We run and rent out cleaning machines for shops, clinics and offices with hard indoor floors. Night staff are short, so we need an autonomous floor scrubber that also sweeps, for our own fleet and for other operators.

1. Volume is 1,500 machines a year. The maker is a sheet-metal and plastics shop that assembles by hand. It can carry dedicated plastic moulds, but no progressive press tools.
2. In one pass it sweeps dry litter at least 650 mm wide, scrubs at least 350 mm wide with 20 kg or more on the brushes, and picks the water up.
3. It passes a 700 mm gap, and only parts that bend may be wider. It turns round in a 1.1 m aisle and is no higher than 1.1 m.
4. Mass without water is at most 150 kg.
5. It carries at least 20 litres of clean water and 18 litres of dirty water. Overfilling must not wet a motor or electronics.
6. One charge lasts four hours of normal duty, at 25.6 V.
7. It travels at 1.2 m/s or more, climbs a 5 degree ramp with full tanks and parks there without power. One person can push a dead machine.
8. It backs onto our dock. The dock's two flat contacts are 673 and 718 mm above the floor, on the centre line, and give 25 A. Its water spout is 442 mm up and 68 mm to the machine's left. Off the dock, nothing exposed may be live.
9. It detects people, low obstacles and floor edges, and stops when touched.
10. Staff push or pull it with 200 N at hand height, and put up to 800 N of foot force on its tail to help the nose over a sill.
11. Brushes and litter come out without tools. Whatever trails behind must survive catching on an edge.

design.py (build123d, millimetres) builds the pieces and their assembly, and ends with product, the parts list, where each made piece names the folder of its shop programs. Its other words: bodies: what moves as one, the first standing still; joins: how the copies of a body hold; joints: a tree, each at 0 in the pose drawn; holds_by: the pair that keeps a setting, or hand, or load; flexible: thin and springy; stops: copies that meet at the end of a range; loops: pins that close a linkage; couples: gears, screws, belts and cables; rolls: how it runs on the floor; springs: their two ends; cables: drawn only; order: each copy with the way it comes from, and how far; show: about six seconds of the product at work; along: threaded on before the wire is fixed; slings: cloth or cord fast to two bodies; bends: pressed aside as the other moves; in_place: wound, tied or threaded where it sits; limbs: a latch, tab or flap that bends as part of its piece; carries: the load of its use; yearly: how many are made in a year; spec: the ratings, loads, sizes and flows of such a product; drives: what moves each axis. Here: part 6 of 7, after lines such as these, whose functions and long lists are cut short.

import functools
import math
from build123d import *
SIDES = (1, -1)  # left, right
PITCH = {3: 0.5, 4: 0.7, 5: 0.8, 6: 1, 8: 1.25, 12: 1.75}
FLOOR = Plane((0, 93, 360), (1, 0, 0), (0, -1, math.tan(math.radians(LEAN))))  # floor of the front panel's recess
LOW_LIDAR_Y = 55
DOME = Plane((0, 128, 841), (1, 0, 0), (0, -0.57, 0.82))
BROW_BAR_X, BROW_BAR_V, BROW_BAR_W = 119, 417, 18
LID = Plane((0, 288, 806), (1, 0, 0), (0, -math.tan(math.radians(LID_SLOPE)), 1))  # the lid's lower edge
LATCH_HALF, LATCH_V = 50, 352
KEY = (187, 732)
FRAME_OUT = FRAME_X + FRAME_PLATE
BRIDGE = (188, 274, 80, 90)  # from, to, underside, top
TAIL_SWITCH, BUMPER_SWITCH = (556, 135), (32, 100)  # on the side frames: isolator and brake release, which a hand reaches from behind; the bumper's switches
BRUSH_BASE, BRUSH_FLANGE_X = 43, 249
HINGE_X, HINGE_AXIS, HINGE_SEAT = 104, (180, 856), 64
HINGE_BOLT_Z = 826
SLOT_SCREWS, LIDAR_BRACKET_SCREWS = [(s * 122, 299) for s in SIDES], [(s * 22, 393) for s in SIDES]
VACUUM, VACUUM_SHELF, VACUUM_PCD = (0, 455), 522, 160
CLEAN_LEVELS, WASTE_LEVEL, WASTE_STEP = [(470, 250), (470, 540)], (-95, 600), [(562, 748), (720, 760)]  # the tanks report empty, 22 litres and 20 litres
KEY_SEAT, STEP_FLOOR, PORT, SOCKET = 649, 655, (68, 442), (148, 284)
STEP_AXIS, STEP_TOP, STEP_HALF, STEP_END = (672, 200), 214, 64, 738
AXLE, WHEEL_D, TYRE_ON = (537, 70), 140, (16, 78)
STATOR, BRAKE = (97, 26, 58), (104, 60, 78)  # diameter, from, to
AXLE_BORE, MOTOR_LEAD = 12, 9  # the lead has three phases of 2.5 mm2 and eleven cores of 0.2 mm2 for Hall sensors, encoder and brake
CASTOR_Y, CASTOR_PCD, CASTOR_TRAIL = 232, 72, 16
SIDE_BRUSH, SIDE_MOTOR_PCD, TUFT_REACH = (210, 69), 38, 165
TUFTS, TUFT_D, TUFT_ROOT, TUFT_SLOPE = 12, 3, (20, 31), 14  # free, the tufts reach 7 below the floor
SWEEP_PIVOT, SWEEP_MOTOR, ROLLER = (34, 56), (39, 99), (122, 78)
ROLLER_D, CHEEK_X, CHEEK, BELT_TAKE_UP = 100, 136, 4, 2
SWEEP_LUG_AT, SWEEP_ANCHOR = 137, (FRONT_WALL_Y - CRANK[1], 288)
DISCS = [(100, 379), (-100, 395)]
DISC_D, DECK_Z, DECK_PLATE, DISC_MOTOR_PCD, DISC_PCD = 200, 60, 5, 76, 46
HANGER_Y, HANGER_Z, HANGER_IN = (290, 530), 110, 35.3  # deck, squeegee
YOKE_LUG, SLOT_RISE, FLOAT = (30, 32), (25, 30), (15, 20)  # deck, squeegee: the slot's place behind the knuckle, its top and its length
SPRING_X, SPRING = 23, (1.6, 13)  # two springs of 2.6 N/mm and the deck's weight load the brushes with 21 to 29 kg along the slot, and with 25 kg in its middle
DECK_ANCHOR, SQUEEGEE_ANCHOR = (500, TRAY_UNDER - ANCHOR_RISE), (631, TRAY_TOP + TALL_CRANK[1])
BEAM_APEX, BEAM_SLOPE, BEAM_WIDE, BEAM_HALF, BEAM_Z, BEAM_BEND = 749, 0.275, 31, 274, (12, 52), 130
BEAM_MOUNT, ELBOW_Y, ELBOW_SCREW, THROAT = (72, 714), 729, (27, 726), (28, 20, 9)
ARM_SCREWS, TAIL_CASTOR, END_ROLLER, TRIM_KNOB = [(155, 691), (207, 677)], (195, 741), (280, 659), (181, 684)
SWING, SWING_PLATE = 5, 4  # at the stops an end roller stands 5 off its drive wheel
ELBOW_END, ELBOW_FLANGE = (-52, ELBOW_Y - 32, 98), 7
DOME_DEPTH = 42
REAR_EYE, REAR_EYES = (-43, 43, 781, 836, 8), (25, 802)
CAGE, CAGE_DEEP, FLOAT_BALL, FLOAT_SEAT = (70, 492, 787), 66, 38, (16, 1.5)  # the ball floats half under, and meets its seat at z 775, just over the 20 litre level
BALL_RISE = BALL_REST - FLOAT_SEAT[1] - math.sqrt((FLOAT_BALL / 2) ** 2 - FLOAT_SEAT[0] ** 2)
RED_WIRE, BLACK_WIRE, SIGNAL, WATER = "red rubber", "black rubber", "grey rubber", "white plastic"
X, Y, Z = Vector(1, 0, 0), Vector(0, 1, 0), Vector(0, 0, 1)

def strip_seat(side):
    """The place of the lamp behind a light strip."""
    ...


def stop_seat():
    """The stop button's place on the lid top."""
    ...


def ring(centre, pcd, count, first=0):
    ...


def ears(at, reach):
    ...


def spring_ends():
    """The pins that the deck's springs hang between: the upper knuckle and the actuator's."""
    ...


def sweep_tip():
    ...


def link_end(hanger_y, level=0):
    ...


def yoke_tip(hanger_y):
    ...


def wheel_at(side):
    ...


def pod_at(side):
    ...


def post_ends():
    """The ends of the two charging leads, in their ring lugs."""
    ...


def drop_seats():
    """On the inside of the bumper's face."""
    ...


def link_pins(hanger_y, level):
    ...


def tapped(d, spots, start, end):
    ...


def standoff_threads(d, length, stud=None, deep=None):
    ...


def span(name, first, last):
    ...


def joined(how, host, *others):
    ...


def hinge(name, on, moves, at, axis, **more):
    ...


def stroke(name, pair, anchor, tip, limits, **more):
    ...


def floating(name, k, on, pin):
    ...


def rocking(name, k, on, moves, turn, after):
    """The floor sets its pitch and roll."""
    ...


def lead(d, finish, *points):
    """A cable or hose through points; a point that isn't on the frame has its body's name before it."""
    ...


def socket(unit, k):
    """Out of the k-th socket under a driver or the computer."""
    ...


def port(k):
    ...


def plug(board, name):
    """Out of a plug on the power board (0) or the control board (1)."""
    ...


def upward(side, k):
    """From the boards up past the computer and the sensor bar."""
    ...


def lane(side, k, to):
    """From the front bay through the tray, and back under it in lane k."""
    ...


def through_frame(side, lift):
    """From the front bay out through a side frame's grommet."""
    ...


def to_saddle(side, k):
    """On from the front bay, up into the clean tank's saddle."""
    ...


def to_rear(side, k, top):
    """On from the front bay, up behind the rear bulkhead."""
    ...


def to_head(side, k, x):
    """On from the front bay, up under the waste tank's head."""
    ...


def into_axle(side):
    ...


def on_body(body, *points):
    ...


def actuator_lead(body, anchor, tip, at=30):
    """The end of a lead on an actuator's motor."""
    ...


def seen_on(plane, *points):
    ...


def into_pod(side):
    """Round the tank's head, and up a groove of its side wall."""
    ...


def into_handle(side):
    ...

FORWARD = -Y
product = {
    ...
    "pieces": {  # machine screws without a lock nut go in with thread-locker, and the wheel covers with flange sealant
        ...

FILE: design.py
        "Side edge strip": {"bought": "cable edge protector for 6 mm plate, slot 18 x 50", "material": "rubber EPDM", "finish": "black rubber"},
        "Rear edge strip": {"bought": "cable edge protector for 6 mm plate, slot 60 x 28", "material": "rubber EPDM", "finish": "black rubber"},
        "Hose edge strip": {"bought": "cable edge protector for 6 mm plate, slot 120 x 18", "material": "rubber EPDM", "finish": "black rubber"},
        "Frame grommet": {"bought": "long grommet for a 14 mm hole, bore 9", "material": "rubber EPDM", "finish": "black rubber"},
        "Axle": {"folder": "axle", "material": "steel C45", "finish": "zinc steel"},
        "Drum": {"folder": "drum", "material": "mild steel S235", "finish": "zinc steel"},
        "Inner wheel cover": {"folder": "inner_wheel_cover", "material": "aluminium 6061-T6", "finish": "aluminium"},
        "Outer wheel cover": {"folder": "outer_wheel_cover", "material": "aluminium 6061-T6", "finish": "#b4b4b6 paint"},
        "Tyre": {"folder": "tyre", "material": "rubber NR", "finish": "#3c3c3e rubber"},
        "Hub stator": {"bought": "outer-rotor hub motor kit 24 V 200 W, 97 x 30, Hall sensors and 4096 count magnetic encoder, 9 N m, 22 peak", "material": "electrical steel M270-35A", "finish": "copper", "grams": 1150},
        "Magnet ring": {"bought": "outer-rotor hub motor kit 24 V 200 W, 97 x 30, Hall sensors and 4096 count magnetic encoder, 9 N m, 22 peak", "material": "mild steel S235", "finish": "nickel", "grams": 380},
        "Brake magnet": {"bought": "flat spring-applied brake 24 V 18 W, 15 N m, 104 x 18, bore 15 with keyway", "material": "mild steel S235", "finish": "zinc steel", "grams": 760},
        "Brake disc": {"bought": "flat spring-applied brake 24 V 18 W, 15 N m, 104 x 18, bore 15 with keyway", "material": "mild steel S235", "finish": "dark grey paint", "grams": 200},
        "Stator key": {"bought": "parallel key DIN6885 A 6 x 6 x 14, steel C45", "material": "steel C45", "finish": "bright steel"},
        "Brake key": {"bought": "parallel key DIN6885 A 5 x 5 x 12, steel C45", "material": "steel C45", "finish": "bright steel"},
        "Axle circlip": {"bought": "shaft circlip DIN 471 20 x 1.2, groove 19 x 1.3", "material": "spring steel", "finish": "blackened spring steel"},
        "Lead bush": {"bought": "insulating bush 10.5 x 12 x 9", "material": "PA6", "finish": "white plastic"},
        "Axle grommet": {"bought": "sealing grommet for 9 mm cable in a 12 mm hole", "material": "rubber EPDM", "finish": "black rubber"},
        "Bearing 6004 inner": {"bought": "BEARING 6004"},
        "Bearing 6004 outer": {"bought": "BEARING 6004"},
        "Bearing 6002 inner": {"bought": "sealed ball bearing 6002-2RS, 15 x 32 x 9", "material": "bearing steel 100Cr6", "finish": "stainless steel"},
        "Bearing 6002 outer": {"bought": "sealed ball bearing 6002-2RS, 15 x 32 x 9", "material": "bearing steel 100Cr6", "finish": "stainless steel"},
        "Bearing 6001 inner": {"bought": "sealed ball bearing 6001-2RS, 12 x 28 x 8", "material": "bearing steel 100Cr6", "finish": "stainless steel"},
        "Bearing 6001 outer": {"bought": "sealed ball bearing 6001-2RS, 12 x 28 x 8", "material": "bearing steel 100Cr6", "finish": "stainless steel"},
        "Shaft seal": {"bought": "radial shaft seal 25 x 35 x 5, NBR", "material": "rubber NBR", "finish": "black rubber"},
        "Castor plate": {"bought": "low swivel castor for vehicles, top plate 64 x 64, 60 x 30 polyurethane, 150 kg", "material": "mild steel S235", "finish": "zinc steel", "grams": 165},
        "Castor fork": {"bought": "low swivel castor for vehicles, top plate 64 x 64, 60 x 30 polyurethane, 150 kg", "material": "mild steel S235", "finish": "black paint", "grams": 98},
        "Castor wheel": {"bought": "low swivel castor for vehicles, top plate 64 x 64, 60 x 30 polyurethane, 150 kg", "material": "TPU", "finish": "black plastic", "grams": 170},
        "Side brush motor": {"bought": "planetary gear motor 52 mm, 24 V 25 W, 30:1, 110 rpm, 1.5 N m, sealed shaft", "material": "mild steel S235", "finish": "black paint", "grams": 660, "threads": tapped(4, ring((0, 0), SIDE_MOTOR_PCD, 4, 45), 0, 10)},
        "Side brush shaft": {"bought": "planetary gear motor 52 mm, 24 V 25 W, 30:1, 110 rpm, 1.5 N m, sealed shaft", "material": "stainless steel 304", "finish": "stainless steel", "grams": 19, "threads": tapped(4, [(0, 0)], -20, -8)},
        "Brush hub": {"bought": "side brush 330, twelve nylon tufts", "material": "PA6", "finish": "black plastic"},
        "Tuft": {"bought": "side brush 330, twelve nylon tufts", "material": "PA6", "finish": "black plastic", "flexible": True},
        "Brush knob": {"bought": "low knurled thumb screw M4 x 12, head 20 x 4, with nylon locking patch", "material": "stainless steel 304", "finish": "stainless steel", "threads": [{"male": True, "d": 4, "pitch": 0.7, "from": [0, 0, 0], "to": [0, 0, -12]}]},
        "Sweep flap": {"folder": "sweep_flap", "material": "rubber NR", "finish": "black rubber"},
        "Flap clamp": {"folder": "flap_clamp", "material": "stainless steel 304", "finish": "stainless steel"},
        "Sweep roller": {"bought": "sweeping roller 100 x 266, eight rows of nylon bristles, sprung end cups with hexagon sockets 14", "material": "PP", "finish": "black plastic", "grams": 480},
        "Roller cup": {"bought": "sweeping roller 100 x 266, eight rows of nylon bristles, sprung end cups with hexagon sockets 14", "material": "PP", "finish": "black plastic", "grams": 20},
        "Drive stub": {"folder": "drive_stub", "material": "stainless steel 303", "finish": "stainless steel"},
        "Idler stub": {"folder": "idler_stub", "material": "stainless steel 303", "finish": "stainless steel"},
        "Bearing housing": {"folder": "bearing_housing", "material": "aluminium 6061-T6", "finish": "aluminium"},
        "Pivot spacer": {"bought": "spacer sleeve 10.2 x 14 x 30.5", "material": "PA6", "finish": "white plastic"},
        "Pivot bar": {"folder": "pivot_bar", "material": "stainless steel 304", "finish": "stainless steel"},
        "Sweep motor": {"bought": "brushless motor 52 mm, 24 V 80 W, 2400 rpm, 0.32 N m, Hall sensors", "material": "mild steel S235", "finish": "black paint", "grams": 940, "threads": tapped(4, ring((0, 0), SIDE_MOTOR_PCD, 4, 45), 0, 10)},
        "Sweep motor shaft": {"bought": "brushless motor 52 mm, 24 V 80 W, 2400 rpm, 0.32 N m, Hall sensors", "material": "stainless steel 304", "finish": "stainless steel", "grams": 10},
        "Motor pulley": {"bought": "timing pulley HTD 3M, 16 teeth, 9 mm belt, bore 6", "material": "aluminium 6061-T6", "finish": "aluminium", "threads": [{"male": False, "d": 4, "pitch": 0.7, "from": [9.4, 0, 15.5], "to": [3, 0, 15.5]}]},
        "Roller pulley": {"bought": "timing pulley HTD 3M, 48 teeth, 9 mm belt, bore 10", "material": "aluminium 6061-T6", "finish": "aluminium", "threads": [{"male": False, "d": 4, "pitch": 0.7, "from": [13, 0, 15.5], "to": [5, 0, 15.5]}]},
        "Belt guard": {"folder": "belt_guard", "material": "ABS", "finish": "#2b2b2d plastic"},
        "Belt": {"bought": "timing belt round-tooth 3 mm, 9 wide, endless, 270 long, 90 teeth", "material": "rubber CR", "finish": "black rubber"},
        "Litter bin": {"folder": "litter_bin", "material": "PP", "finish": "#2b2b2d plastic"},
        "Actuator": {"bought": "electric linear actuator 24 V 20 W, 500 N, 10 mm/s, stroke 50, self-locking, position potentiometer, end switches, IP65", "material": "aluminium 6061-T6", "finish": "dark grey paint", "grams": 520},
        "Actuator rod": {"bought": "electric linear actuator 24 V 20 W, 500 N, 10 mm/s, stroke 50, self-locking, position potentiometer, end switches, IP65", "material": "stainless steel 304", "finish": "stainless steel", "grams": 110},
        "Long actuator": {"bought": "electric linear actuator 24 V 20 W, 500 N, 10 mm/s, stroke 60, self-locking, position potentiometer, end switches, IP65", "material": "aluminium 6061-T6", "finish": "dark grey paint", "grams": 535},
        "Long actuator rod": {"bought": "electric linear actuator 24 V 20 W, 500 N, 10 mm/s, stroke 60, self-locking, position potentiometer, end switches, IP65", "material": "stainless steel 304", "finish": "stainless steel", "grams": 122},
        "Float washer": {"bought": "large washer DIN 9021 6.4 x 18 x 1.6, nylon", "material": "PA6", "finish": "white plastic"},
        "Actuator pin": {"folder": "actuator_pin", "material": "stainless steel 304", "finish": "stainless steel"},
        "Float pin": {"folder": "float_pin", "material": "phosphor bronze", "finish": "brass"},
        "Spring pin": {"folder": "spring_pin", "material": "phosphor bronze", "finish": "brass"},
        "Deck spring": {"bought": "stainless extension spring, wire 1.6, outside 13, 15 coils, free length 45, 2.6 N/mm", "material": "stainless steel 304", "finish": "stainless steel", "grams": 10},
        "Pivot ball": {"bought": "maintenance-free spherical plain bearing GE 8 C, 8 x 16 x 8, stainless", "material": "stainless steel 304", "finish": "stainless steel"},
        "Pivot ring": {"bought": "maintenance-free spherical plain bearing GE 8 C, 8 x 16 x 8, stainless", "material": "stainless steel 304", "finish": "stainless steel"},
        "Link pin": {"folder": "link_pin", "material": "stainless steel 304", "finish": "stainless steel"},
        "Lift link": {"folder": "lift_link", "material": "stainless steel 304", "finish": "stainless steel"},
        "Deck plate": {"folder": "deck_plate", "material": "stainless steel 304", "finish": "stainless steel"},
        "Disc motor": {"bought": "brushless planetary gear motor 90 mm, 24 V 120 W, 18:1, 220 rpm, 4.5 N m, thrust bearing, shaft seal, cross-drilled shaft, Hall sensors", "material": "aluminium 6061-T6", "finish": "black paint", "grams": 2840, "threads": tapped(5, ring((0, 0), DISC_MOTOR_PCD, 4, 45), 0, 10)},
        "Disc motor shaft": {"bought": "brushless planetary gear motor 90 mm, 24 V 120 W, 18:1, 220 rpm, 4.5 N m, thrust bearing, shaft seal, cross-drilled shaft, Hall sensors", "material": "stainless steel 304", "finish": "stainless steel", "grams": 60},
        "Disc hub": {"folder": "disc_hub", "material": "aluminium 6061-T6", "finish": "aluminium"},
        "Disc brush": {"bought": "disc scrubbing brush 200, polypropylene bristles, for a magnetic hub", "material": "PP", "finish": "black plastic", "grams": 460},
        "Brush ring": {"bought": "disc scrubbing brush 200, polypropylene bristles, for a magnetic hub", "material": "mild steel S235", "finish": "zinc steel"},
        "Hub magnet": {"bought": "MAGNET 10x4"},
        "Hose tail 8": {"bought": "hose tail 8 with sealing collar, stud M12", "material": "acetal (POM)", "finish": "white plastic", "threads": [{"male": True, "d": 12, "pitch": PITCH[12], "from": [0, 0, 0], "to": [0, 0, -8]}]},
        "Swing plate": {"folder": "swing_plate", "material": "mild steel S235", "finish": "black paint"},
        "Squeegee beam": {"folder": "squeegee_beam", "material": "aluminium A380", "finish": "black paint"},
        "Rear blade": {"folder": "rear_blade", "material": "rubber NR", "finish": "#93383c rubber"},
        "Rear strap": {"folder": "rear_strap", "material": "stainless steel 304", "finish": "black paint"},
        "Front blade": {"folder": "front_blade", "material": "rubber NR", "finish": "#93383c rubber"},
        "Front strap": {"folder": "front_strap", "material": "stainless steel 304", "finish": "black paint"},
        "Castor arm": {"folder": "castor_arm", "material": "mild steel S235", "finish": "black paint"},
        "Trim knob": {"bought": "knurled knob 32 with stud M5 x 10", "material": "PA6", "finish": "#f2ee12 plastic", "grams": 18, "threads": [{"male": True, "d": 5, "pitch": 0.8, "from": [0, 0, 0], "to": [0, 0, -10]}]},
        "Beam knob": {"bought": "knurled thumb screw M6 x 16", "material": "stainless steel 304", "finish": "stainless steel", "threads": [{"male": True, "d": 6, "pitch": 1, "from": [0, 0, 0], "to": [0, 0, -16]}]},
        "Blade lever": {"bought": "release lever 36, for one screw", "material": "PA6", "finish": "#f2ee12 plastic"},
        "Tail castor stem": {"bought": "swivel castor, stem M8 x 27, 38 x 16 polyurethane, 25 kg", "material": "mild steel S235", "finish": "zinc steel", "grams": 35, "threads": [{"male": True, "d": 8, "pitch": 1.25, "from": [0, 0, 0], "to": [0, 0, 27]}]},
        "Tail castor fork": {"bought": "swivel castor, stem M8 x 27, 38 x 16 polyurethane, 25 kg", "material": "mild steel S235", "finish": "zinc steel", "grams": 45},
        "Tail castor wheel": {"bought": "swivel castor, stem M8 x 27, 38 x 16 polyurethane, 25 kg", "material": "TPU", "finish": "black plastic", "grams": 25},
        "Wing knob": {"bought": "wing knob 44, tapped M8", "material": "PA6", "finish": "black plastic", "threads": tapped(8, [(0, 0)], 0, 22)},
        "End roller": {"bought": "bumper roller 61 x 24, bore 8, polyurethane", "material": "TPU", "finish": "black plastic", "grams": 70},
        "Roller spacer": {"bought": "spacer sleeve 8.2 x 16 x 5.6", "material": "stainless steel 304", "finish": "stainless steel"},
        "Squeegee elbow": {"bought": "flanged rubber suction elbow, bore 28, two M4 inserts", "material": "rubber EPDM", "finish": "black rubber", "threads": tapped(4, ears((0, ELBOW_SCREW[1]), ELBOW_SCREW[0]), BEAM_Z[1], BEAM_Z[1] + ELBOW_FLANGE)},
        "Suction hose": {"bought": "corrugated stretch hose 38 x 28, polyurethane", "material": "TPU", "finish": "black rubber", "grams": 260, "flexible": True},
        "Battery": {"bought": "lithium iron phosphate battery 25.6 V 60 Ah with protection board, thermistor and CAN", "material": "ABS", "finish": "#23406e plastic", "grams": 15000},
        "Pump": {"bought": "diaphragm water pump 24 V 15 W, 1.5 l/min", "material": "PA6", "finish": "black plastic", "grams": 420},
        "Water valve": {"bought": "solenoid water valve 24 V 5 W, closed at rest, one inlet and two outlet tails 8", "material": "PA6", "finish": "white plastic", "grams": 140},
        "Strainer": {"bought": "bowl strainer 80 mesh with shut-off cock, one inlet and two outlet tails 8", "material": "PP", "finish": "black plastic", "grams": 130},
        "Contactor": {"bought": "DC contactor 24 V coil, 100 A", "material": "PA6-GF30 V0", "finish": "black plastic", "grams": 380},
        "Main fuse": {"bought": "bolt-in fuse 80 A 58 V in a covered holder", "material": "PA6-GF30 V0", "finish": "black plastic", "grams": 90},

        "Charge diodes": {"bought": "twin Schottky diode module 2 x 60 A, 100 V, common cathode, insulated base", "material": "PA6-GF30 V0", "finish": "black plastic", "grams": 110},
        "Battery isolator": {"bought": "rotary battery isolator 48 V 100 A, IP67", "material": "PA6-GF30 V0", "finish": "black plastic", "grams": 130},
        "Release switch": {"bought": "rotary switch 24 V 10 A, IP67", "material": "PA6-GF30 V0", "finish": "black plastic", "grams": 70},
        "Release battery": {"bought": "NiMH standby battery 24 V 0.7 Ah with 3 A fuse and charger for 20 to 30 V", "material": "ABS", "finish": "black plastic", "grams": 290},
        "Bumper switch": {"bought": "sealed plunger microswitch 24 V 0.1 A, 1 NC, 0.3 mm to trip, 2 mm overtravel", "material": "PA6", "finish": "black plastic", "grams": 12},
        "Drop sensor": {"bought": "infrared drop sensor 5 V 0.1 W, 20 to 150 mm, open collector, for bonding on", "material": "ABS", "finish": "black plastic", "grams": 5},
        "Wheel driver": {"bought": "dual servo driver for hub motors 24 V, 2 x 15 A, 30 A peak, CAN, two brake outputs that hold at half voltage, with a separate release input", "material": "aluminium 6061-T6", "finish": "black paint", "grams": 480},
        "Brush driver": {"bought": "cleaning motor driver 24 V, four brushless channels of 15 A and five bridges of 3 A, CAN", "material": "aluminium 6061-T6", "finish": "aluminium", "grams": 520},
        "Computer": {"bought": "fanless navigation computer 12 V 25 W with inertial unit, Wi-Fi and 4G", "material": "aluminium 6061-T6", "finish": "dark grey paint", "grams": 950},
        "Power board": {"folder": "power_board", "material": "FR4", "finish": "green plastic"},
        "Control board": {"folder": "control_board", "material": "FR4", "finish": "green plastic"},
        "Vacuum motor": {"bought": "brushless bypass vacuum motor 24 V 250 W, 140 mm, 12 kPa", "material": "aluminium 6061-T6", "finish": "aluminium", "grams": 2100},
        "Vacuum fan": {"bought": "brushless bypass vacuum motor 24 V 250 W, 140 mm, 12 kPa", "material": "aluminium 6061-T6", "finish": "aluminium", "grams": 200},
        "Rubber mount": {"bought": "rubber buffer 15 x 15, stud and tapped hole M4", "material": "rubber NR", "finish": "black rubber", "grams": 8, "threads": standoff_threads(4, 15, 4, 7)},
        "Vacuum sleeve": {"bought": "rubber coupling sleeve 38 x 46 x 26", "material": "rubber EPDM", "finish": "black rubber"},
        "Exhaust hose": {"bought": "air hose 38 x 32", "material": "rubber EPDM", "finish": "black rubber"},
        "Muffler": {"bought": "rubber exhaust silencer 56 x 60, bore 30, spigot 34", "material": "rubber EPDM", "finish": "black rubber"},
        "Standpipe": {"folder": "standpipe", "material": "HDPE", "finish": "#2b2b2d plastic"},
        "Return bend": {"bought": "return bend 40 x 34, 80 between centres", "material": "PVC", "finish": "grey plastic"},
        "Float cage": {"bought": "float shut-off cage with ball 38 and screen, socket 40", "material": "ABS", "finish": "white plastic"},
        "Float ball": {"bought": "float shut-off cage with ball 38 and screen, socket 40", "material": "PP", "finish": "white plastic", "grams": 14},
        "Rear lidar": {"bought": "2D lidar 5 V 2 W, 12 m", "material": "ABS", "finish": "black plastic", "grams": 110},
        "Left clean tank": {"folder": "left_clean_tank", "material": "HDPE", "finish": "#303032 plastic"},
        "Right clean tank": {"folder": "right_clean_tank", "material": "HDPE", "finish": "#303032 plastic"},
        "Waste tank": {"folder": "waste_tank", "material": "HDPE", "finish": "#303032 plastic"},
        "Filler": {"folder": "filler", "material": "HDPE", "finish": "#303032 plastic"},
        "Fill cap": {"folder": "fill_cap", "material": "rubber EPDM", "finish": "#f2ee12 rubber"},
        "Tank link": {"bought": "double-ended tank grommet for 25 mm holes", "material": "rubber EPDM", "finish": "black rubber"},
        "Rinse nozzle": {"bought": "spray nozzle with hose tail 8 and sealing collar, stud M12", "material": "acetal (POM)", "finish": "white plastic", "threads": [{"male": True, "d": 12, "pitch": 1.75, "from": [0, 0, 0], "to": [0, 0, -8]}]},
        "Hose tail 19": {"bought": "spin-weld tank fitting with hose tail 19, stud 25", "material": "HDPE", "finish": "white plastic"},
        "Level switch": {"bought": "probe level switch with sealing collar, stud M12", "material": "PP", "finish": "white plastic", "grams": 12, "threads": [{"male": True, "d": 12, "pitch": PITCH[12], "from": [0, 0, 0], "to": [0, 0, -12]}]},
        "Sight elbow": {"bought": "swivel push-in elbow for 9 mm tube, stud M12", "material": "acetal (POM)", "finish": "black plastic", "threads": [{"male": True, "d": 12, "pitch": PITCH[12], "from": [0, 0, 0], "to": [0, 0, -8]}]},
        "Sight tube": {"bought": "clear polyurethane tube 9 x 6", "material": "TPU", "finish": "#8a8d90 plastic"},
        "Inlet elbow": {"bought": "hose cuff elbow 38", "material": "rubber EPDM", "finish": "black rubber"},
        "Inlet riser": {"bought": "swan neck pipe 38 with welding flange and spigot", "material": "HDPE", "finish": "grey plastic"},
        "Drain hose": {"bought": "corrugated drain hose 36 x 26 with stopper cuff", "material": "TPU", "finish": "black rubber", "grams": 160, "flexible": True},
        "Drain elbow": {"bought": "hose elbow 32 with cuff", "material": "rubber EPDM", "finish": "black rubber"},
        "Hose reducer": {"bought": "reducing hose connector 27 to 19", "material": "PP", "finish": "white plastic"},
        "Cuff clip": {"bought": "pipe clip 32, for a countersunk screw M4", "material": "PA6", "finish": "black plastic"},
        "Front shell": {"folder": "front_shell", "material": "ABS", "finish": "#6b7180 plastic"},
        "Front panel": {"folder": "front_panel", "material": "ABS", "finish": "#2b2b2d plastic"},
        "Lidar hood": {"folder": "lidar_hood", "material": "ABS", "finish": "#2b2b2d plastic"},
        "Brow": {"folder": "brow", "material": "ABS", "finish": "#2b2b2d plastic"},
        "Dome collar": {"folder": "dome_collar", "material": "ABS", "finish": "#2b2b2d plastic"},
        "Bumper": {"folder": "bumper", "material": "ABS", "finish": "#6b7180 plastic"},
        "Lidar well": {"folder": "lidar_well", "material": "ABS", "finish": "#2b2b2d plastic"},
        "Left rail": {"folder": "left_rail", "material": "ABS", "finish": "#6b7180 plastic"},
        "Right rail": {"folder": "right_rail", "material": "ABS", "finish": "#6b7180 plastic"},
        "Left door": {"folder": "left_door", "material": "ABS", "finish": "#6b7180 plastic"},
        "Right door": {"folder": "right_door", "material": "ABS", "finish": "#6b7180 plastic"},
        "Rear cover": {"folder": "rear_cover", "material": "ABS", "finish": "#6b7180 plastic"},
        "Left pod": {"folder": "left_pod", "material": "ABS", "finish": "#2b2b2d plastic"},
        "Right pod": {"folder": "right_pod", "material": "ABS", "finish": "#2b2b2d plastic"},
        "Contact block": {"folder": "contact_block", "material": "ABS V0", "finish": "#2b2b2d plastic"},
        "Port plate": {"folder": "port_plate", "material": "ABS", "finish": "#2b2b2d plastic"},
        "Socket plate": {"folder": "socket_plate", "material": "ABS", "finish": "#2b2b2d plastic"},
        "Camera housing": {"folder": "camera_housing", "material": "ABS", "finish": "#2b2b2d plastic"},
        "Light strip": {"folder": "light_strip", "material": "PC", "finish": "white plastic"},
        "Strip lamp": {"bought": "white LED bar 24 V 1 W", "material": "PC", "finish": "white plastic"},
        "Door magnet": {"bought": "MAGNET 10x4"},
        "Door catch": {"bought": "wing screw M5 with plastic head", "material": "PA6", "finish": "#f2ee12 plastic", "grams": 5, "threads": [{"male": True, "d": 5, "pitch": 0.8, "from": [0, 0, 0], "to": [0, 0, -11.5]}]},
        "3D lidar": {"bought": "3D lidar 12 V 7 W, 360 x 59 degrees, Ethernet", "material": "PC", "finish": "#0c0c0e plastic", "grams": 265, "threads": tapped(3, ears((0, 0), 20), -DOME_DEPTH, 8 - DOME_DEPTH)},
        "Low lidar": {"bought": "2D lidar 5 V 2 W, 25 m", "material": "ABS", "finish": "#141416 plastic", "grams": 60, "threads": tapped(3, ears((0, 8), 13), 0, -8)},
        "Sensor bar": {"bought": "line laser and camera module 5 V 2 W", "material": "ABS", "finish": "#141416 plastic", "grams": 140, "threads": tapped(4, [(u, 0) for u, _ in SLOT_SCREWS], 0, -10)},
        "Camera bar": {"bought": "depth camera, colour camera and lamp in one bar, 5 V 4 W, USB", "material": "aluminium 6061-T6", "finish": "#141416 plastic", "grams": 160, "threads": tapped(3, ears((0, BROW_BAR_V), BROW_BAR_X), BROW_BAR_W, 8)},
        "Camera": {"bought": "colour camera 5 V 1 W with switched lamp output, barrel 16, USB", "material": "ABS", "finish": "#101012 plastic", "grams": 12},
        "Lamp": {"bought": "LED fill lamp 5 V 1 W, barrel 16", "material": "PC", "finish": "#9a9a96 plastic", "grams": 8},
        "Contact bar": {"folder": "contact_bar", "material": "copper", "finish": "#4a4a4c nickel"},
        "Slit flap": {"folder": "slit_flap", "material": "rubber EPDM", "finish": "black rubber"},
        "Inlet plate": {"folder": "inlet_plate", "material": "mild steel S235", "finish": "black paint"},
        "Drain collar": {"folder": "drain_collar", "material": "rubber EPDM", "finish": "black rubber"},
        "Lidar mask": {"folder": "lidar_mask", "material": "mild steel S235", "finish": "black paint"},
        "Charge socket": {"bought": "panel charging socket M22 x 1, 30 V 30 A, with cap", "material": "PA6-GF30 V0", "finish": "black plastic", "grams": 40, "threads": [{"male": True, "d": 22, "pitch": 1, "from": [0, 0, 0], "to": [0, 0, -20]}]},
        "Key switch": {"bought": "rotary power switch 22 mm, 24 V 10 A", "material": "stainless steel 304", "finish": "stainless steel", "grams": 60, "threads": [{"male": True, "d": 22, "pitch": 1, "from": [0, 0, 0], "to": [0, 0, -14]}]},
        "Speaker": {"bought": "loudspeaker 40 mm, 4 ohm 3 W", "material": "mild steel S235", "finish": "black paint", "grams": 70},
        "Hose clip": {"bought": "hose clip 38 with steel stud M4 x 10", "material": "PA6", "finish": "black plastic", "threads": [{"male": True, "d": 4, "pitch": 0.7, "from": [0, 0, 0], "to": [0, 0, -10]}]},
        "Handle front": {"folder": "handle_front", "material": "PA6-GF30", "finish": "#2b2b2d plastic"},
        "Handle back": {"folder": "handle_back", "material": "PA6-GF30", "finish": "#2b2b2d plastic"},
        "Drive button": {"bought": "sealed bar push button 46 x 14 for bonding in, 24 V 0.1 A", "material": "PC", "finish": "#f2ee12 plastic", "grams": 8},
        "Lid rim": {"folder": "lid_rim", "material": "ABS", "finish": "#6b7180 plastic"},
        "Lid top": {"folder": "lid_top", "material": "ABS", "finish": "#2b2b2d plastic"},
        "Lid liner": {"folder": "lid_liner", "material": "ABS", "finish": "#2b2b2d plastic"},
        "Lid gasket": {"folder": "lid_gasket", "material": "foam", "finish": "black foam"},
        "Lid latch": {"folder": "lid_latch", "material": "ABS", "finish": "#f2ee12 plastic"},
        "Screen": {"bought": "10.1 inch touch screen 12 V 6 W, bonded glass", "material": "glass", "finish": "#101012 plastic", "grams": 620},
        "Stop switch": {"bought": "emergency stop button 22 mm, 30 mm head, low profile, twist release, 2 NC", "material": "PA6", "finish": "black plastic", "grams": 20, "threads": [{"male": True, "d": 22, "pitch": 1, "from": [0, 0, 0], "to": [0, 0, -14]}]},
        "Stop button": {"bought": "emergency stop button 22 mm, 30 mm head, low profile, twist release, 2 NC", "material": "PA6", "finish": "#ee1c1c plastic", "grams": 9},
        "Water coupling": {"bought": "self-closing water coupling for the dock, M22 x 1, hose tail 8", "material": "acetal (POM)", "finish": "black plastic", "threads": [{"male": True, "d": 22, "pitch": 1, "from": [0, 0, 0], "to": [0, 0, -14]}]},
        "Panel nut": {"bought": "panel nut M22 x 1, 25 across flats", "material": "brass C360", "finish": "nickel", "threads": [{"male": False, "d": 22, "pitch": 1, "from": [0, 0, 0], "to": [0, 0, 4]}]},
        "Hinge foot": {"bought": "torque hinge 44 wide, 4 N m", "material": "stainless steel 304", "finish": "stainless steel", "grams": 45, "threads": [{"male": False, "d": 4, "pitch": 0.7, "from": [s * 14, -5, HINGE_BOLT_Z - HINGE_AXIS[1]], "to": [s * 14, -1, HINGE_BOLT_Z - HINGE_AXIS[1]]} for s in SIDES]},
        "Hinge leaf": {"bought": "torque hinge 44 wide, 4 N m", "material": "stainless steel 304", "finish": "stainless steel", "grams": 45},
    },
    "bodies": {
        "frame": [],
        "step": ["Step-1"],
        "left wheel": ["Drum-1", "Inner wheel cover-1", "Outer wheel cover-1", "Tyre-1", "Magnet ring-1", "Brake disc-1", "Shaft seal-1", "Bearing 6004 outer-1", "Bearing 6002 outer-1", *span("Countersunk screw M3x16", 1, 6), *span("Countersunk screw M3x12", 1, 6)],
        "right wheel": ["Drum-2", "Inner wheel cover-2", "Outer wheel cover-2", "Tyre-2", "Magnet ring-2", "Brake disc-2", "Shaft seal-2", "Bearing 6004 outer-2", "Bearing 6002 outer-2", *span("Countersunk screw M3x16", 7, 12), *span("Countersunk screw M3x12", 7, 12)],
        "castor fork": ["Castor fork-1"],
        "castor wheel": ["Castor wheel-1"],
        "left side brush": ["Side brush shaft-1", "Brush hub-1", *span("Tuft", 1, 12), "Brush knob-1"],
        "right side brush": ["Side brush shaft-2", "Brush hub-2", *span("Tuft", 13, 24), "Brush knob-2"],
        "sweeper": ["Drive cheek-1", "Idler cheek-1", "Sweep hood-1", "Litter ramp-1", "Short lug-1", "Sweep flap-1", "Flap clamp-1", *span("Button screw M4x8", 1, 3), "Bearing housing-1", "Bearing 6001 outer-1", *span("Button screw M4x8", 4, 6), "Pivot bush-1", "Bearing housing-2", "Bearing 6001 outer-2", *span("Button screw M4x8", 7, 9), "Pivot bush-2", "Sweep motor-1", *span("Button screw M4x10", 9, 12), "Belt guard-1", *span("Button screw M4x8", 10, 11), "Belt-1"],
        "roller": ["Sweep roller-1", *span("Roller cup", 1, 2), "Drive stub-1", "Idler stub-1", "Bearing 6001 inner-1", "Bearing 6001 inner-2", "Roller pulley-1", "Set screw M4x6-2"],
        "sweep rotor": ["Sweep motor shaft-1", "Motor pulley-1", "Set screw M4x6-1"],
        "sweep actuator": ["Actuator-1", "Actuator pin-1", "Clip 5-1"],
        "sweep rod": ["Actuator rod-1", "Actuator pin-2", "Clip 5-2"],
        "deck actuator": ["Actuator-2", "Actuator pin-3", "Clip 5-3"],
        "deck rod": ["Actuator rod-2"],
        "spring pin": ["Spring pin-1", *span("Clip 5", 7, 8), *span("Float washer", 3, 4)],
        "squeegee actuator": ["Long actuator-1", "Actuator pin-4", "Clip 5-4"],
        "squeegee rod": ["Long actuator rod-1"],
        "float pin": ["Float pin-1", *span("Clip 5", 5, 6), *span("Float washer", 1, 2)],
        "deck yoke": ["Lift yoke-1", *span("Deck lug", 1, 2), *span("Link pin", 3, 4), *span("Clip 7", 7, 10), *span("Shoulder screw 8x8", 1, 3), "Pivot ball-1", *span("Deck spring", 1, 2)],
        "deck": ["Deck plate-1", "Pivot ring-1", "Disc motor-1", *span("Button screw M5x12", 1, 4), "Disc motor-2", *span("Button screw M5x12", 5, 8), *span("Hose tail 8", 1, 2)],
        "deck lower link": ["Lift link-1", *span("Link bush", 1, 4)],
        "deck upper link": ["Lift link-2", *span("Link bush", 5, 8)],
        "carrier": ["Lift yoke-2", *span("Slotted lug", 1, 2), *span("Link pin", 7, 8), *span("Clip 7", 15, 18), *span("Shoulder screw 8x8", 4, 6), "Pivot ball-2"],
        "squeegee lower link": ["Lift link-3", *span("Link bush", 9, 12)],
        "squeegee upper link": ["Lift link-4", *span("Link bush", 13, 16)],
        "left disc": ["Disc motor shaft-1", "Disc hub-1", "Disc brush-1", "Set screw M5x25-1", *span("Cap screw M5x8", 1, 3), "Brush ring-1", *span("Hub magnet", 1, 3)],
        "right disc": ["Disc motor shaft-2", "Disc hub-2", "Disc brush-2", "Set screw M5x25-2", *span("Cap screw M5x8", 4, 6), "Brush ring-2", *span("Hub magnet", 4, 6)],
        "squeegee": ["Swing plate-1", "Pivot ring-2", "Squeegee beam-1", "Rear blade-1", "Rear strap-1", *span("Button screw M4x12", 1, 6), "Front blade-1", "Front strap-1", *span("Button screw M4x12", 7, 12), *span("Castor arm", 1, 2), *span("Button screw M5x10", 1, 5), "Trim knob-1", *span("Beam knob", 1, 2), *span("Blade lever", 1, 2), *span("Button screw M4x10", 13, 14), "Tail castor stem-1", "Wing knob-1", "Roller spacer-1", "Shoulder screw 8x30-1", "Lock nut M6-1", "Tail castor stem-2", "Wing knob-2", "Roller spacer-2", "Shoulder screw 8x30-2", "Lock nut M6-2", "Squeegee elbow-1", *span("Button screw M4x16", 1, 2)],
        "left tail fork": ["Tail castor fork-1"],
        "left tail wheel": ["Tail castor wheel-1"],
        "left end roller": ["End roller-1"],
        "right tail fork": ["Tail castor fork-2"],
        "right tail wheel": ["Tail castor wheel-2"],
        "right end roller": ["End roller-2"],
        "vacuum fan": ["Vacuum fan-1"],
        "float ball": ["Float ball-1"],
        "lid": ["Lid rim-1", "Lid top-1", "Lid liner-1", "Lid gasket-1", "Lid latch-1", *span("Tapping screw 4.2x13", 13, 20), "Screen-1", "Stop switch-1", "Panel nut-2", *span("Hinge leaf", 1, 2), *span("Tapping screw 4.2x16", 1, 4)],
        "stop button": ["Stop button-1"],
    },
    "joins": [
        *joined("weld", "Tray-1", "Left frame-1", "Right frame-1", span("Gusset", 1, 2), "Anchor lug-1", "Tall lug-1", span("Step lug", 1, 2)),
        *joined("weld", "Left frame-1", "Castor bridge-1", "Nose bar-1", "Left brush bracket-1", "Gusset-1"),
        *joined("weld", "Right frame-1", "Castor bridge-1", "Nose bar-1", "Right brush bracket-1", "Gusset-2"),
        *joined("press", "Tray-1", span("Front edge strip", 1, 2), span("Side edge strip", 1, 2), span("Rear edge strip", 1, 2), "Hose edge strip-1", "Muffler-1"),
        *joined("weld", "Front bulkhead-1", "Cranked lug-1"),
        *joined("weld", "Rear bulkhead-1", "Vacuum shelf-1", "Sensor shelf-1", "Drain tab-1"),
        *joined("weld", "Drive cheek-1", "Sweep hood-1", "Litter ramp-1"),
        *joined("weld", "Idler cheek-1", "Sweep hood-1", "Litter ramp-1"),
        *joined("weld", "Sweep hood-1", "Short lug-1"),
        *joined("weld", "Lift yoke-1", span("Deck lug", 1, 2)),
        *joined("press", "Deck plate-1", "Pivot ring-1"),
        *joined("press", "Swing plate-1", "Pivot ring-2"),
        *joined("press", "Lift link-1", span("Link bush", 1, 4)),
        *joined("press", "Lift link-2", span("Link bush", 5, 8)),
        *joined("weld", "Lift yoke-2", span("Slotted lug", 1, 2)),
        *joined("press", "Lift link-3", span("Link bush", 9, 12)),
        *joined("press", "Lift link-4", span("Link bush", 13, 16)),
        *joined("press", "Axle-1", "Bearing 6004 inner-1", "Bearing 6002 inner-1", "Axle grommet-1", "Lead bush-1"),
        *joined("snap", "Axle-1", "Axle circlip-1"),
        *joined("press", "Left frame-1", "Frame grommet-1"),
        *joined("glue", "Disc hub-1", span("Hub magnet", 1, 3)),
        *joined("magnet", "Brush ring-1", span("Hub magnet", 1, 3)),
        *joined("press", "Inner wheel cover-1", "Bearing 6004 outer-1", "Shaft seal-1"),
        *joined("press", "Outer wheel cover-1", "Bearing 6002 outer-1"),
        *joined("glue", "Outer wheel cover-1", "Brake disc-1"),
        *joined("glue", "Drum-1", "Magnet ring-1", "Tyre-1"),
        *joined("press", "Bearing housing-1", "Bearing 6001 outer-1"),
        *joined("press", "Brush hub-1", span("Tuft", 1, 12)),
        *joined("glue", "Left door-1", "Door magnet-1"),
        *joined("magnet", "Left brush bracket-1", "Door magnet-1"),
        *joined("glue", "Light strip-1", "Strip lamp-1"),
        *joined("glue", "Left pod-1", "Camera-1", "Lamp-1"),
        *joined("press", "Axle-2", "Bearing 6004 inner-2", "Bearing 6002 inner-2", "Axle grommet-2", "Lead bush-2"),
        *joined("snap", "Axle-2", "Axle circlip-2"),
        *joined("press", "Right frame-1", "Frame grommet-2"),
        *joined("glue", "Disc hub-2", span("Hub magnet", 4, 6)),
        *joined("magnet", "Brush ring-2", span("Hub magnet", 4, 6)),
        *joined("press", "Inner wheel cover-2", "Bearing 6004 outer-2", "Shaft seal-2"),
        *joined("press", "Outer wheel cover-2", "Bearing 6002 outer-2"),
        *joined("glue", "Outer wheel cover-2", "Brake disc-2"),
        *joined("glue", "Drum-2", "Magnet ring-2", "Tyre-2"),
        *joined("press", "Bearing housing-2", "Bearing 6001 outer-2"),
        *joined("press", "Brush hub-2", span("Tuft", 13, 24)),
        *joined("glue", "Right door-1", "Door magnet-2"),
        *joined("magnet", "Right brush bracket-1", "Door magnet-2"),
        *joined("glue", "Light strip-2", "Strip lamp-2"),
        *joined("glue", "Right pod-1", "Camera-2", "Lamp-2"),
        *joined("press", "Drive stub-1", "Bearing 6001 inner-1"),
        *joined("press", "Idler stub-1", "Bearing 6001 inner-2"),
        *joined("press", "Drive cheek-1", "Pivot bush-1"),
        *joined("press", "Idler cheek-1", "Pivot bush-2"),
        *joined("rests", "Castor bridge-1", "Litter bin-1"),  # it is a drawer: with a door off, it is lifted over its beads by its end and slides out
        *joined("crimp", "Left clean tank-1", span("Tank insert M6", 1, 4)[::2]),
        *joined("crimp", "Right clean tank-1", span("Tank insert M6", 1, 4)[1::2]),
        *joined("press", "Left clean tank-1", span("Tank link", 1, 2)),
        *joined("press", "Right clean tank-1", span("Tank link", 1, 2)),
        *joined("weld", "Left clean tank-1", "Filler-1"),
        *joined("press", "Filler-1", "Fill cap-1"),  # by hand: it is lifted 11 out of the neck, and taken out sideways
        *joined("press", "Sight tube-1", span("Sight elbow", 1, 2)),
        *joined("crimp", "Waste tank-1", span("Tank insert M6", 5, 8), span("Handle insert", 1, 4), span("Tank insert M4", 1, 11)),
        *joined("weld", "Waste tank-1", "Standpipe-1", "Hose tail 19-1", "Inlet riser-1"),
        *joined("press", "Standpipe-1", "Vacuum sleeve-2", "Vacuum sleeve-1"),
        *joined("press", "Return bend-1", "Vacuum sleeve-2"),
        *joined("glue", "Return bend-1", "Float cage-1"),
        *joined("press", "Vacuum motor-1", "Vacuum sleeve-1", "Exhaust hose-1"),
        *joined("press", "Muffler-1", "Exhaust hose-1"),
        *joined("press", "Inlet elbow-1", "Inlet riser-1", "Suction hose-1"),
        *joined("press", "Squeegee elbow-1", "Suction hose-1"),
        *joined("press", "Drain tab-1", "Drain elbow-1"),
        *joined("press", "Drain elbow-1", "Drain hose-1", "Hose reducer-1"),
        *joined("glue", "Brow-1", span("Light strip", 1, 2), "Dome collar-1"),
        *joined("glue", "Bumper-1", "Lidar well-1", span("Drop sensor", 1, 2)),
        *joined("glue", "Rear cover-1", "Speaker-1"),
        *joined("glue", "Contact block-1", "Slit flap-1"),
        *joined("glue", "Rear cover-1", "Drain collar-1"),
        *joined("glue", "Camera housing-1", "Camera-3", "Lamp-3"),
        *joined("glue", "Handle front-1", span("Drive button", 1, 2)),
        *joined("glue", "Lid top-1", "Screen-1"),
        *joined("glue", "Lid liner-1", "Lid gasket-1"),
        *joined("weld", "Lid rim-1", "Lid latch-1"),
    ],
    "joints": [
        hinge("left wheel", "frame", "left wheel", ((FRAME_OUT + 47), *AXLE), X),
        hinge("left side brush", "frame", "left side brush", (SIDE_BRUSH[0], SIDE_BRUSH[1], BRUSH_BASE), -Z),
        hinge("right wheel", "frame", "right wheel", (-(FRAME_OUT + 47), *AXLE), X),
        hinge("right side brush", "frame", "right side brush", (-SIDE_BRUSH[0], SIDE_BRUSH[1], BRUSH_BASE), Z),
        hinge("castor swivel", "frame", "castor fork", (0, CASTOR_Y, BRIDGE[2] - 8), Z),
        hinge("castor wheel", "castor fork", "castor wheel", (0, CASTOR_Y + CASTOR_TRAIL, 30), X),
        hinge("sweep arm", "frame", "sweeper", (0, *SWEEP_PIVOT), -X),
        hinge("sweep actuator", "frame", "sweep actuator", (0, *SWEEP_ANCHOR), X),
        stroke("sweep", ["Actuator-1", "Actuator rod-1"], SWEEP_ANCHOR, sweep_tip(), [0, 44]),  # the roller meets the floor at 35 and the flap at 40; the rest is for wear
        hinge("roller", "sweeper", "roller", (0, *ROLLER), X),
        hinge("sweep rotor", "sweeper", "sweep rotor", (CHEEK_X, *SWEEP_MOTOR), X),
        hinge("deck lower link", "frame", "deck lower link", (0, *link_pins(HANGER_Y[0], 0)[0]), X),
        hinge("deck upper link", "frame", "deck upper link", (0, *link_pins(HANGER_Y[0], 1)[0]), X),
        hinge("deck knuckle", "deck lower link", "deck yoke", (0, *link_end(HANGER_Y[0])), X),
        hinge("squeegee lower link", "frame", "squeegee lower link", (0, *link_pins(HANGER_Y[1], 0)[0]), X),
        hinge("squeegee upper link", "frame", "squeegee upper link", (0, *link_pins(HANGER_Y[1], 1)[0]), X),
        hinge("squeegee knuckle", "squeegee lower link", "carrier", (0, *link_end(HANGER_Y[1])), X),
        hinge("deck actuator", "frame", "deck actuator", (0, *DECK_ANCHOR), X),
        stroke("deck", ["Actuator-2", "Actuator rod-2"], DECK_ANCHOR, yoke_tip(HANGER_Y[0]), [-22, 23], after={"deck float.slide": 0}),  # past 0 it stretches the springs, and follows the bristles' wear
        floating("deck", 0, "deck yoke", "spring pin"),
        rocking("deck rock", 0, "deck yoke", "deck", 0.3, {"deck lift": -10, "deck float.slide": 0}),
        hinge("squeegee actuator", "frame", "squeegee actuator", (0, *SQUEEGEE_ANCHOR), X),
        stroke("squeegee", ["Long actuator-1", "Long actuator rod-1"], SQUEEGEE_ANCHOR, yoke_tip(HANGER_Y[1]), [-41, 14], after={"squeegee float.slide": 0}),  # it lifts once its pin has reached the slot's top
        floating("squeegee", 1, "carrier", "float pin"),
        rocking("squeegee swing", 1, "carrier", "squeegee", SWING, {"squeegee lift": -16, "squeegee float.slide": 0}),
        hinge("left disc", "deck", "left disc", (*DISCS[0], DECK_Z), -Z),
        hinge("left tail swivel", "squeegee", "left tail fork", (TAIL_CASTOR[0], TAIL_CASTOR[1], BEAM_Z[1] - 8), Z),
        hinge("left tail wheel", "left tail fork", "left tail wheel", (TAIL_CASTOR[0], TAIL_CASTOR[1] + CASTOR_TRAIL, 19), X),
        hinge("left end roller", "squeegee", "left end roller", (END_ROLLER[0], END_ROLLER[1], BEAM_Z[1] + 21), Z),
        hinge("right disc", "deck", "right disc", (*DISCS[1], DECK_Z), Z),
        hinge("right tail swivel", "squeegee", "right tail fork", (-TAIL_CASTOR[0], TAIL_CASTOR[1], BEAM_Z[1] - 8), Z),
        hinge("right tail wheel", "right tail fork", "right tail wheel", (-TAIL_CASTOR[0], TAIL_CASTOR[1] + CASTOR_TRAIL, 19), X),
        hinge("right end roller", "squeegee", "right end roller", (-END_ROLLER[0], END_ROLLER[1], BEAM_Z[1] + 21), Z),
        {"name": "stop button", "type": "slide", "on": "lid", "moves": "stop button", "at": list(stop_seat().origin), "axis": list(-stop_seat().z_dir), "range": [0, 3], "holds_by": ["Stop switch-1", "Stop button-1"]},
        hinge("vacuum fan", "frame", "vacuum fan", (*VACUUM, VACUUM_SHELF), Z),
        {"name": "float", "type": "slide", "on": "frame", "moves": "float ball", "at": list(CAGE), "axis": [0, 0, 1], "range": [0, BALL_RISE], "holds_by": "load"},
        hinge("step", "frame", "step", (0, *STEP_AXIS), X, range=[0, 88], holds_by=["Wave washer-1", "Step-1"]),
        hinge("lid", "frame", "lid", (0, *HINGE_AXIS), X, range=[0, 70], holds_by=["Hinge foot-1", "Hinge leaf-1"], after={"latch": 8}),
    ],
    "limbs": [{"name": "latch", "of": "Lid latch-1", "box": [[-LATCH_HALF, LATCH_V - 4, -29], [LATCH_HALF, LATCH_V + 13, 0]], "at": list(LID.from_local_coords((0, LATCH_V + 1, 0))), "axis": [1, 0, 0], "range": [0, 8]}],
    "stops": [
        {"joint": "step", "at": 0, "between": ["Step-1", "Tray-1"]},
        *({"joint": "deck float.slide", "at": at, "between": ["Spring pin-1", "Deck lug-1"]} for at in (0, FLOAT[0])),
        *({"joint": "squeegee float.slide", "at": at, "between": ["Float pin-1", "Slotted lug-1"]} for at in (0, FLOAT[1])),
        *({"joint": "float", "at": at, "between": ["Float ball-1", "Float cage-1"]} for at in (0, BALL_RISE)),
        *({"joint": "squeegee swing.turn", "at": s * SWING, "between": ["Swing plate-1", "Shoulder screw 8x8-5"]} for s in SIDES),
    ],
    "loops": [
        {"between": ["sweep rod", "sweeper"], "at": [0, *sweep_tip()], "axis": [1, 0, 0]},
        {"between": ["deck upper link", "deck yoke"], "at": [0, *link_end(HANGER_Y[0], 1)], "axis": [1, 0, 0]},
        {"between": ["squeegee upper link", "carrier"], "at": [0, *link_end(HANGER_Y[1], 1)], "axis": [1, 0, 0]},
        {"between": ["deck rod", "spring pin"], "at": [0, *yoke_tip(HANGER_Y[0])], "axis": [1, 0, 0]},
        {"between": ["squeegee rod", "float pin"], "at": [0, *yoke_tip(HANGER_Y[1])], "axis": [1, 0, 0]},
    ],
    "springs": [{"copy": f"Deck spring-{k}", "from": ["deck yoke", [s * SPRING_X, *spring_ends()[0]]], "to": ["spring pin", [s * SPRING_X, *spring_ends()[1]]]} for k, s in enumerate(SIDES, 1)],
    "couples": [{"follows": "roller", "drive": "sweep rotor", "between": ["Roller pulley-1", "Motor pulley-1"], "belt": "Belt-1"}],
    "drives": [
        {"joint": "left wheel", "by": ["Hub stator-1", "Magnet ring-1"], "rated": 9, "peak": 22, "speed": 1146, "brake": True},
        {"joint": "left side brush", "by": ["Side brush motor-1", "Side brush shaft-1"], "rated": 1.5, "peak": 3, "speed": 660},
        {"joint": "left disc", "by": ["Disc motor-1", "Disc motor shaft-1"], "rated": 4.5, "peak": 9, "speed": 1320},
        {"joint": "right wheel", "by": ["Hub stator-2", "Magnet ring-2"], "rated": 9, "peak": 22, "speed": 1146, "brake": True},
        {"joint": "right side brush", "by": ["Side brush motor-2", "Side brush shaft-2"], "rated": 1.5, "peak": 3, "speed": 660},
        {"joint": "right disc", "by": ["Disc motor-2", "Disc motor shaft-2"], "rated": 4.5, "peak": 9, "speed": 1320},
        {"joint": "vacuum fan", "by": ["Vacuum motor-1", "Vacuum fan-1"], "rated": 0.13, "peak": 0.3, "speed": 108000},
        {"joint": "sweep rotor", "by": ["Sweep motor-1", "Sweep motor shaft-1"], "rated": 0.32, "peak": 0.8, "speed": 14400},
        *({"joint": f"{name} lift", "by": by, "rated": 500, "peak": 750, "speed": 10, "brake": True}  # they have no brakes: their screws lock themselves
          for name, by in (("sweep", ["Actuator-1", "Actuator rod-1"]), ("deck", ["Actuator-2", "Actuator rod-2"]), ("squeegee", ["Long actuator-1", "Long actuator rod-1"]))),
    ],
    "rolls": {"along": list(FORWARD), "wheels": [["left wheel", "Tyre-1"], ["right wheel", "Tyre-2"], ["castor wheel", "Castor wheel-1"], ["left tail wheel", "Tail castor wheel-1"], ["right tail wheel", "Tail castor wheel-2"]]},
    "slings": [["Suction hose-1", "frame", "squeegee"]],  # a stretch hose, which bends with the squeegee and carries none of it
    "bends": [[tuft, other] for tuft in span("Tuft", 1, 2 * TUFTS) for other in ("Sweep roller-1", "Sweep flap-1", "Drive cheek-1", "Idler cheek-1", "Belt guard-1")],  # bristles, which the lowered sweeper brushes aside
    "carries": [{"on": ["Left clean tank-1", "Right clean tank-1"], "newtons": 220}, {"on": ["Waste tank-1"], "newtons": 200}],
    # Rails. Battery, 25.6 V, 60 Ah, through the isolator and the 80 A main fuse; dock bars and charging socket feed it with 25 A, each through a diode that leaves it dead to the touch.
    # Drives, 25.6 V, behind the contactor: the wheel driver (two hub motors, 15 A each and 30 A for 5 s, with their encoders and brakes) and the brush driver (vacuum motor 12 A, two discs 6 A each,
    #   roller 4 A; two side brushes and three actuators, 1 A each, with the actuators' potentiometers). The drivers' limits hold the rail to 55 A, and to 100 A for 5 s.
    # Standard duty, for which the hours hold with a new battery: vacuum 110 W, discs 120, roller and side brushes 20, travel 45, brakes held at half voltage 9, contactor 9, pump and valve 12, computer and sensors 55: 380 W. All at full power, 810 W, runs 1.9 hours.
    # Logic, 25.6 V, 5 A, through the key switch: the power board gives 12 V 3 A to the computer, 12 V 3 A to 3D lidar and screen,
    #   5 V 3 A to cameras, their fill lamps and the 2D lidars (in their USB leads), and 25.6 V 3 A to the control board.
    # The control board switches contactor coil, two pumps, two valves and the light strips, each on a fused output of its own. It reads the level switches (the clean
    #   tank's two on one input, told apart by their resistors), the drive buttons, which open the brakes for pushing, and bumper switches and drop sensors, on which it stops the wheels.
    #   One contact of the stop button lies in the coil's circuit: it drops the drives' rail, and the brakes close; the board reads the other. CAN links computer, drivers, board and battery.
    # Release, 24 V, 1.5 A. The switch under the tail puts the standby battery on the wheel driver's release input, which opens both brakes and bars the motors:
    #   the robot can be pushed for 25 minutes with the stop button down, the key off, the fuse blown or the battery flat.
    # Water. Clean tank, strainer, then scrub pump, valve and two drip tails, or rinse pump, valve and two nozzles in the waste tank; the dock's coupling fills the clean tank.
    # Air. Squeegee, suction hose, riser, waste tank, float cage, return bend, standpipe, fan, exhaust hose, and out under the tray.
    # Cables are tied to frame and bulkheads at each end, and ear clamps hold the hoses on their tails
    "cables": [
        lead(8, RED_WIRE, (-95, 406, 437), (-104, 405, 448), (-128, 404, 446), (-142, 420, 410), (-143, 464, 320), (-144, 482, 240), (-144, 482, 201), (-145, 496, 180), (-152, 530, 180), (-156, 546, 161)),
        lead(8, RED_WIRE, (-156, 566, 161), (-152, 586, 178), (-144, 608, 201), (-138, 610, 250), (-104, 620, 326), (-84, 612, 345), (-78, 591, 345)),
        lead(8, RED_WIRE, (-42, 591, 345), (-38, 618, 345), (0, 644, 345), (48, 642, 345), (58, 621, 345)),
        *(lead(6, RED_WIRE, *socket(unit, 2), *to_rear(s, 0, 0)[:-2], (s * 106, 620, 296), (84, 640, 326), (82, 621, 345)) for s, unit in zip(SIDES, ("wheel", "brush"))),
        lead(6, BLACK_WIRE, *socket("wheel", 3), *to_saddle(1, 1), (138, 446, 400), (122, 420, 446), (95, 398, 452), (95, 406, 437)),
        lead(6, BLACK_WIRE, *socket("brush", 1), *to_saddle(-1, 1), (-140, 420, 380), (-138, 384, 440), (-110, 376, 452), (65, 390, 452), (95, 406, 437)),
        *(lead(MOTOR_LEAD, BLACK_WIRE, *socket("wheel", k), *lane(s, 6, 440), *into_axle(s)) for s, k in zip(SIDES, (5, 1))),
        *(lead(1.5, wire, *seen_on(wheel_at(s), (-22, v * 5.5, 49), (-22, v * 4.5, 55), (-22, v * 4, BRAKE[1]))) for s in SIDES for wire, v in ((RED_WIRE, 1), (BLACK_WIRE, -1))),
        *(lead(6, BLACK_WIRE, *socket("brush", k), *lane(s, 12, 300), *on_body("deck", (s * 140, y - 68, 150), (s * 116, y - 62, 126), (s * 108, y - 42.3, 122))) for s, k, (_, y) in zip(SIDES, (6, 3), DISCS)),
        *(lead(4, BLACK_WIRE, *socket("brush", k), *through_frame(s, -1.7), (s * 198, 104, 127), (s * 208, 101, 114), (s * 210, 93, 108)) for s, k in zip(SIDES, (7, 4))),
        *(lead(3, SIGNAL, *plug(1, "bumper"), *through_frame(s, 2.2), (s * 191, 98, 134), (s * 191, 60, 132), (s * 189, 42, 124), (s * 189, 38, BUMPER_SWITCH[1] + 9)) for s in SIDES),
        *(lead(3, SIGNAL, *plug(1, "drops"), *lane(-1, 13, 0)[:3], (-78, 138, 176), (-80, 106, 160), (-80, 84, 138), (-76, 50, 118), (-56, 14, 94), (at.X - s * 10, at.Y + 7, 72), (at.X, at.Y + 6, at.Z + 8)) for s, (at, _) in zip(SIDES, drop_seats())),
        *(lead(4, SIGNAL, *port(k), *to_head(s, 8, s * 70), *into_pod(s)) for s, k in zip(SIDES, (14, 0))),
        *(lead(1.5, wire, *seen_on(pod_at(s), (s * 470.5, 763, w), (s * 484, 767.5, w), (s * 497.5, 772, w))) for s in SIDES for wire, w in ((RED_WIRE, 7), (BLACK_WIRE, 5))),
        *(lead(4, SIGNAL, *plug(1, "buttons"), *to_head(s, 9, s * 78), *into_handle(s)) for s in SIDES),
        *(lead(4, SIGNAL, *plug(1, "lamps"), *upward(s, 2), (s * 116, 152, 780), *seen_on(strip_seat(s)[0].location, (0, 0, -18), (0, 0, -3))) for s in SIDES),

        lead(5, RED_WIRE, *plug(0, "supply"), *to_rear(1, 4, 0)[:-2], (90, 612, 294), (0, 612, 314), (-38, 610, 336), (-42, 591, 345)),
        lead(5, BLACK_WIRE, *plug(0, "supply"), *to_saddle(1, 5)[:-1], (141, 459, 238), (138, 456, 300), (142, 450, 400), (128, 424, 448), (104, 408, 452), (95, 406, 437)),
        lead(6, RED_WIRE, post_ends()[1], post_ends()[1] - X * 16, (-62, 618, 700), (-70, 606, 660), (-78, 608, 480), (-80, 612, 396), (-80, 591, 380)),
        lead(6, RED_WIRE, (-60, 591, 380), (-58, 610, 376), (-48, 612, 354), (-42, 591, 345)),
        lead(6, BLACK_WIRE, post_ends()[0], post_ends()[0] + X * 16, (54, 616, 660), (56, 590, 620), (56, 580, 490), (60, 558, 442), (80, 470, 446), (92, 420, 456), (95, 406, 437)),
        lead(5, RED_WIRE, (144, 638, 284), (140, 622, 290), (126, 612, 350), (80, 606, 386), (-24, 612, 384), (-40, 591, 380)),
        lead(5, BLACK_WIRE, (152, 638, 284), (150, 615, 284), (136, 558, 288), (128, 500, 360), (116, 446, 440), (100, 416, 455), (95, 406, 437)),
        lead(3, RED_WIRE, (-42, 591, 345), (-34, 602, 334), (-14, 598, 312), (-8, 585, 304)),
        lead(3, BLACK_WIRE, (8, 585, 304), (20, 596, 300), (56, 580, 292), (74, 556, 292), (110, 500, 366), (108, 446, 440), (98, 418, 452), (95, 406, 437)),
        lead(4, BLACK_WIRE, (0, 585, 244), (16, 600, 240), (110, 610, 236), (146, 610, 216), (150, 606, 190), (154, 580, 174), (156, 566, 161)),
        lead(4, BLACK_WIRE, *socket("wheel", 4), *lane(1, 13, 520), (156, 540, 171), (156, 546, 161)),
        lead(4, BLACK_WIRE, *plug(0, "key"), *to_rear(1, 10, 600), (160, 580, 700), (184, 590, 728), (KEY[0], KEY_SEAT - 38, KEY[1])),
        lead(4, BLACK_WIRE, *plug(0, "control"), (40, 120, 432), (-10, 120, 432), *plug(1, "supply")[::-1]),
        lead(4, BLACK_WIRE, *plug(0, "computer"), *port(11)[::-1]),
        lead(4, BLACK_WIRE, *plug(0, "5 V"), (80, 120, 520), *port(13)[::-1]),
        lead(4, BLACK_WIRE, *plug(0, "sensors"), *upward(1, 0), (62, 150, 790), *seen_on(DOME.location, (44, 0, -30), (27, 0, -30))),
        lead(5, SIGNAL, *port(15), *upward(1, 1), (66, 156, 780), *seen_on(DOME.location, (44, 10, -30), (27, 10, -30))),
        lead(6, BLACK_WIRE, *socket("brush", 0), *to_saddle(-1, 4), (-120, 446, 330), (-90, 446, 400), (-62, 450, 460), (-41, 455, 476)),
        lead(5, BLACK_WIRE, *socket("brush", 5), *lane(-1, 14, 0)[:3], (-60, 138, 176), *on_body("sweeper", (-60, 106, 160), (-58, 84, 136), (-48, 58, 124), (-20, 42, 110), (14, 39, 100), (36, 39, 99))),
        lead(4, BLACK_WIRE, *socket("brush", 8), (-10, 118, 308), (60, 116, 284), *actuator_lead("sweep actuator", SWEEP_ANCHOR, sweep_tip())),
        lead(4, BLACK_WIRE, *socket("brush", 9), *lane(1, 13, 420), (110, 470, 176), *actuator_lead("deck actuator", DECK_ANCHOR, yoke_tip(HANGER_Y[0]))),
        lead(4, BLACK_WIRE, *socket("brush", 10), *lane(1, 14, 540), (124, 586, 176), (80, 590, 170), (57, 608, 174), (55, 630, 183), *actuator_lead("squeegee actuator", SQUEEGEE_ANCHOR, yoke_tip(HANGER_Y[1]), 78)[1:]),
        lead(4, SIGNAL, *plug(1, "contactor"), *to_rear(-1, 5, 0)[:-2], (-90, 598, 296), (0, 596, 322), (28, 590, 340), (47, 586, 345)),
        lead(4, SIGNAL, *plug(1, "pump"), *to_saddle(-1, 6), (-120, 446, 276), (-60, 444, 276), (20, 452, 262), (56, 462, 238), (73, 462, 236)),
        lead(4, SIGNAL, *plug(1, "rinse pump"), *to_saddle(-1, 7), (-124, 447, 284), (-62, 446, 286), (20, 500, 276), (54, 520, 240), (73, 522, 236)),
        lead(4, SIGNAL, *plug(1, "valve"), *to_saddle(-1, 3), (-118, 446, 268), (-68, 449, 262), (-62, 484, 250), (-47.5, 495, 248)),
        lead(4, SIGNAL, *plug(1, "rinse valve"), *to_saddle(-1, 0), (-110, 442, 280), (-56, 448, 280), (-16, 478, 274), (-2, 493, 252), (12.5, 495, 248)),
        lead(4, SIGNAL, *plug(1, "levels"), *to_saddle(1, 7)[:-1], (134, 472, 226), (130, 470, 246), (144, *CLEAN_LEVELS[0])),
        lead(4, SIGNAL, *plug(1, "levels"), *to_saddle(1, 3), (134, 480, 300), (126, 472, 500), (128, 470, 536), (144, *CLEAN_LEVELS[1])),
        lead(4, SIGNAL, *plug(1, "levels"), *to_rear(-1, 10, 620), (-94, 600, 700), (WASTE_LEVEL[0], 601, 739)),
        lead(4, SIGNAL, *plug(1, "CAN"), *port(5)[::-1]),
        lead(4, SIGNAL, *port(8), (4, 120, 420), (20, 126, 330), *socket("wheel", 0)[::-1]),
        lead(4, SIGNAL, *port(7), (-4, 120, 420), (-20, 126, 330), *socket("brush", 11)[::-1]),
        lead(4, SIGNAL, *port(9), *to_saddle(1, 6), (142, 420, 400), (136, 340, 446), (60, 290, 452), (8, 278, 448), (0, 278, 433)),
        lead(4, SIGNAL, *port(4), *to_rear(-1, 11, 470), (-30, 578, 488), (-4, 582, 487), (0, 596, 486)),
        lead(4, SIGNAL, *port(12), *to_rear(1, 11, 640), (117, 606, 706), (119, 629.5, 715.4)),
        lead(4, SIGNAL, *port(10), *to_head(1, 3, 20), (4, 612, 732), (0, 632, 742), (0, 638.6, 755), (0, 642.8, 773), (0, 643.6, 790), (0, 652, 800), (-14, 664, 803), (-REAR_EYES[0], 675.5, REAR_EYES[1])),
        *(lead(1.5, wire, *((x, y, REAR_EYES[1]) for x in (-15, 0, 15))) for wire, y in ((RED_WIRE, 680), (BLACK_WIRE, 678))),
        lead(4, SIGNAL, *port(2), *upward(-1, 0), *seen_on(FLOOR.location, (-76, 392, -26), (-70, 408, -10), (-70, 408, 4))),
        lead(4, SIGNAL, *port(3), *upward(-1, 1)[:3], *seen_on(FLOOR.location, (-104, 299, -38), (-104, 299, -25.5))),
        lead(4, SIGNAL, *port(6), (-30, 118, 400), (-28, 114, 270), (-12, 110, 236), (0, 90, 230), (0, 64, 227), (0, LOW_LIDAR_Y, 211)),
        lead(6, SIGNAL, *port(1), *upward(-1, 3), (-56, 156, 790), (-44, 180, 812), *on_body("lid", (-40, 230, 842), (-30, 300, 868), (-30, 346, 875))),
        lead(4, BLACK_WIRE, *plug(0, "sensors"), *upward(1, 3), (56, 156, 790), (44, 180, 812), *on_body("lid", (40, 230, 842), (30, 300, 868), (30, 346, 875))),
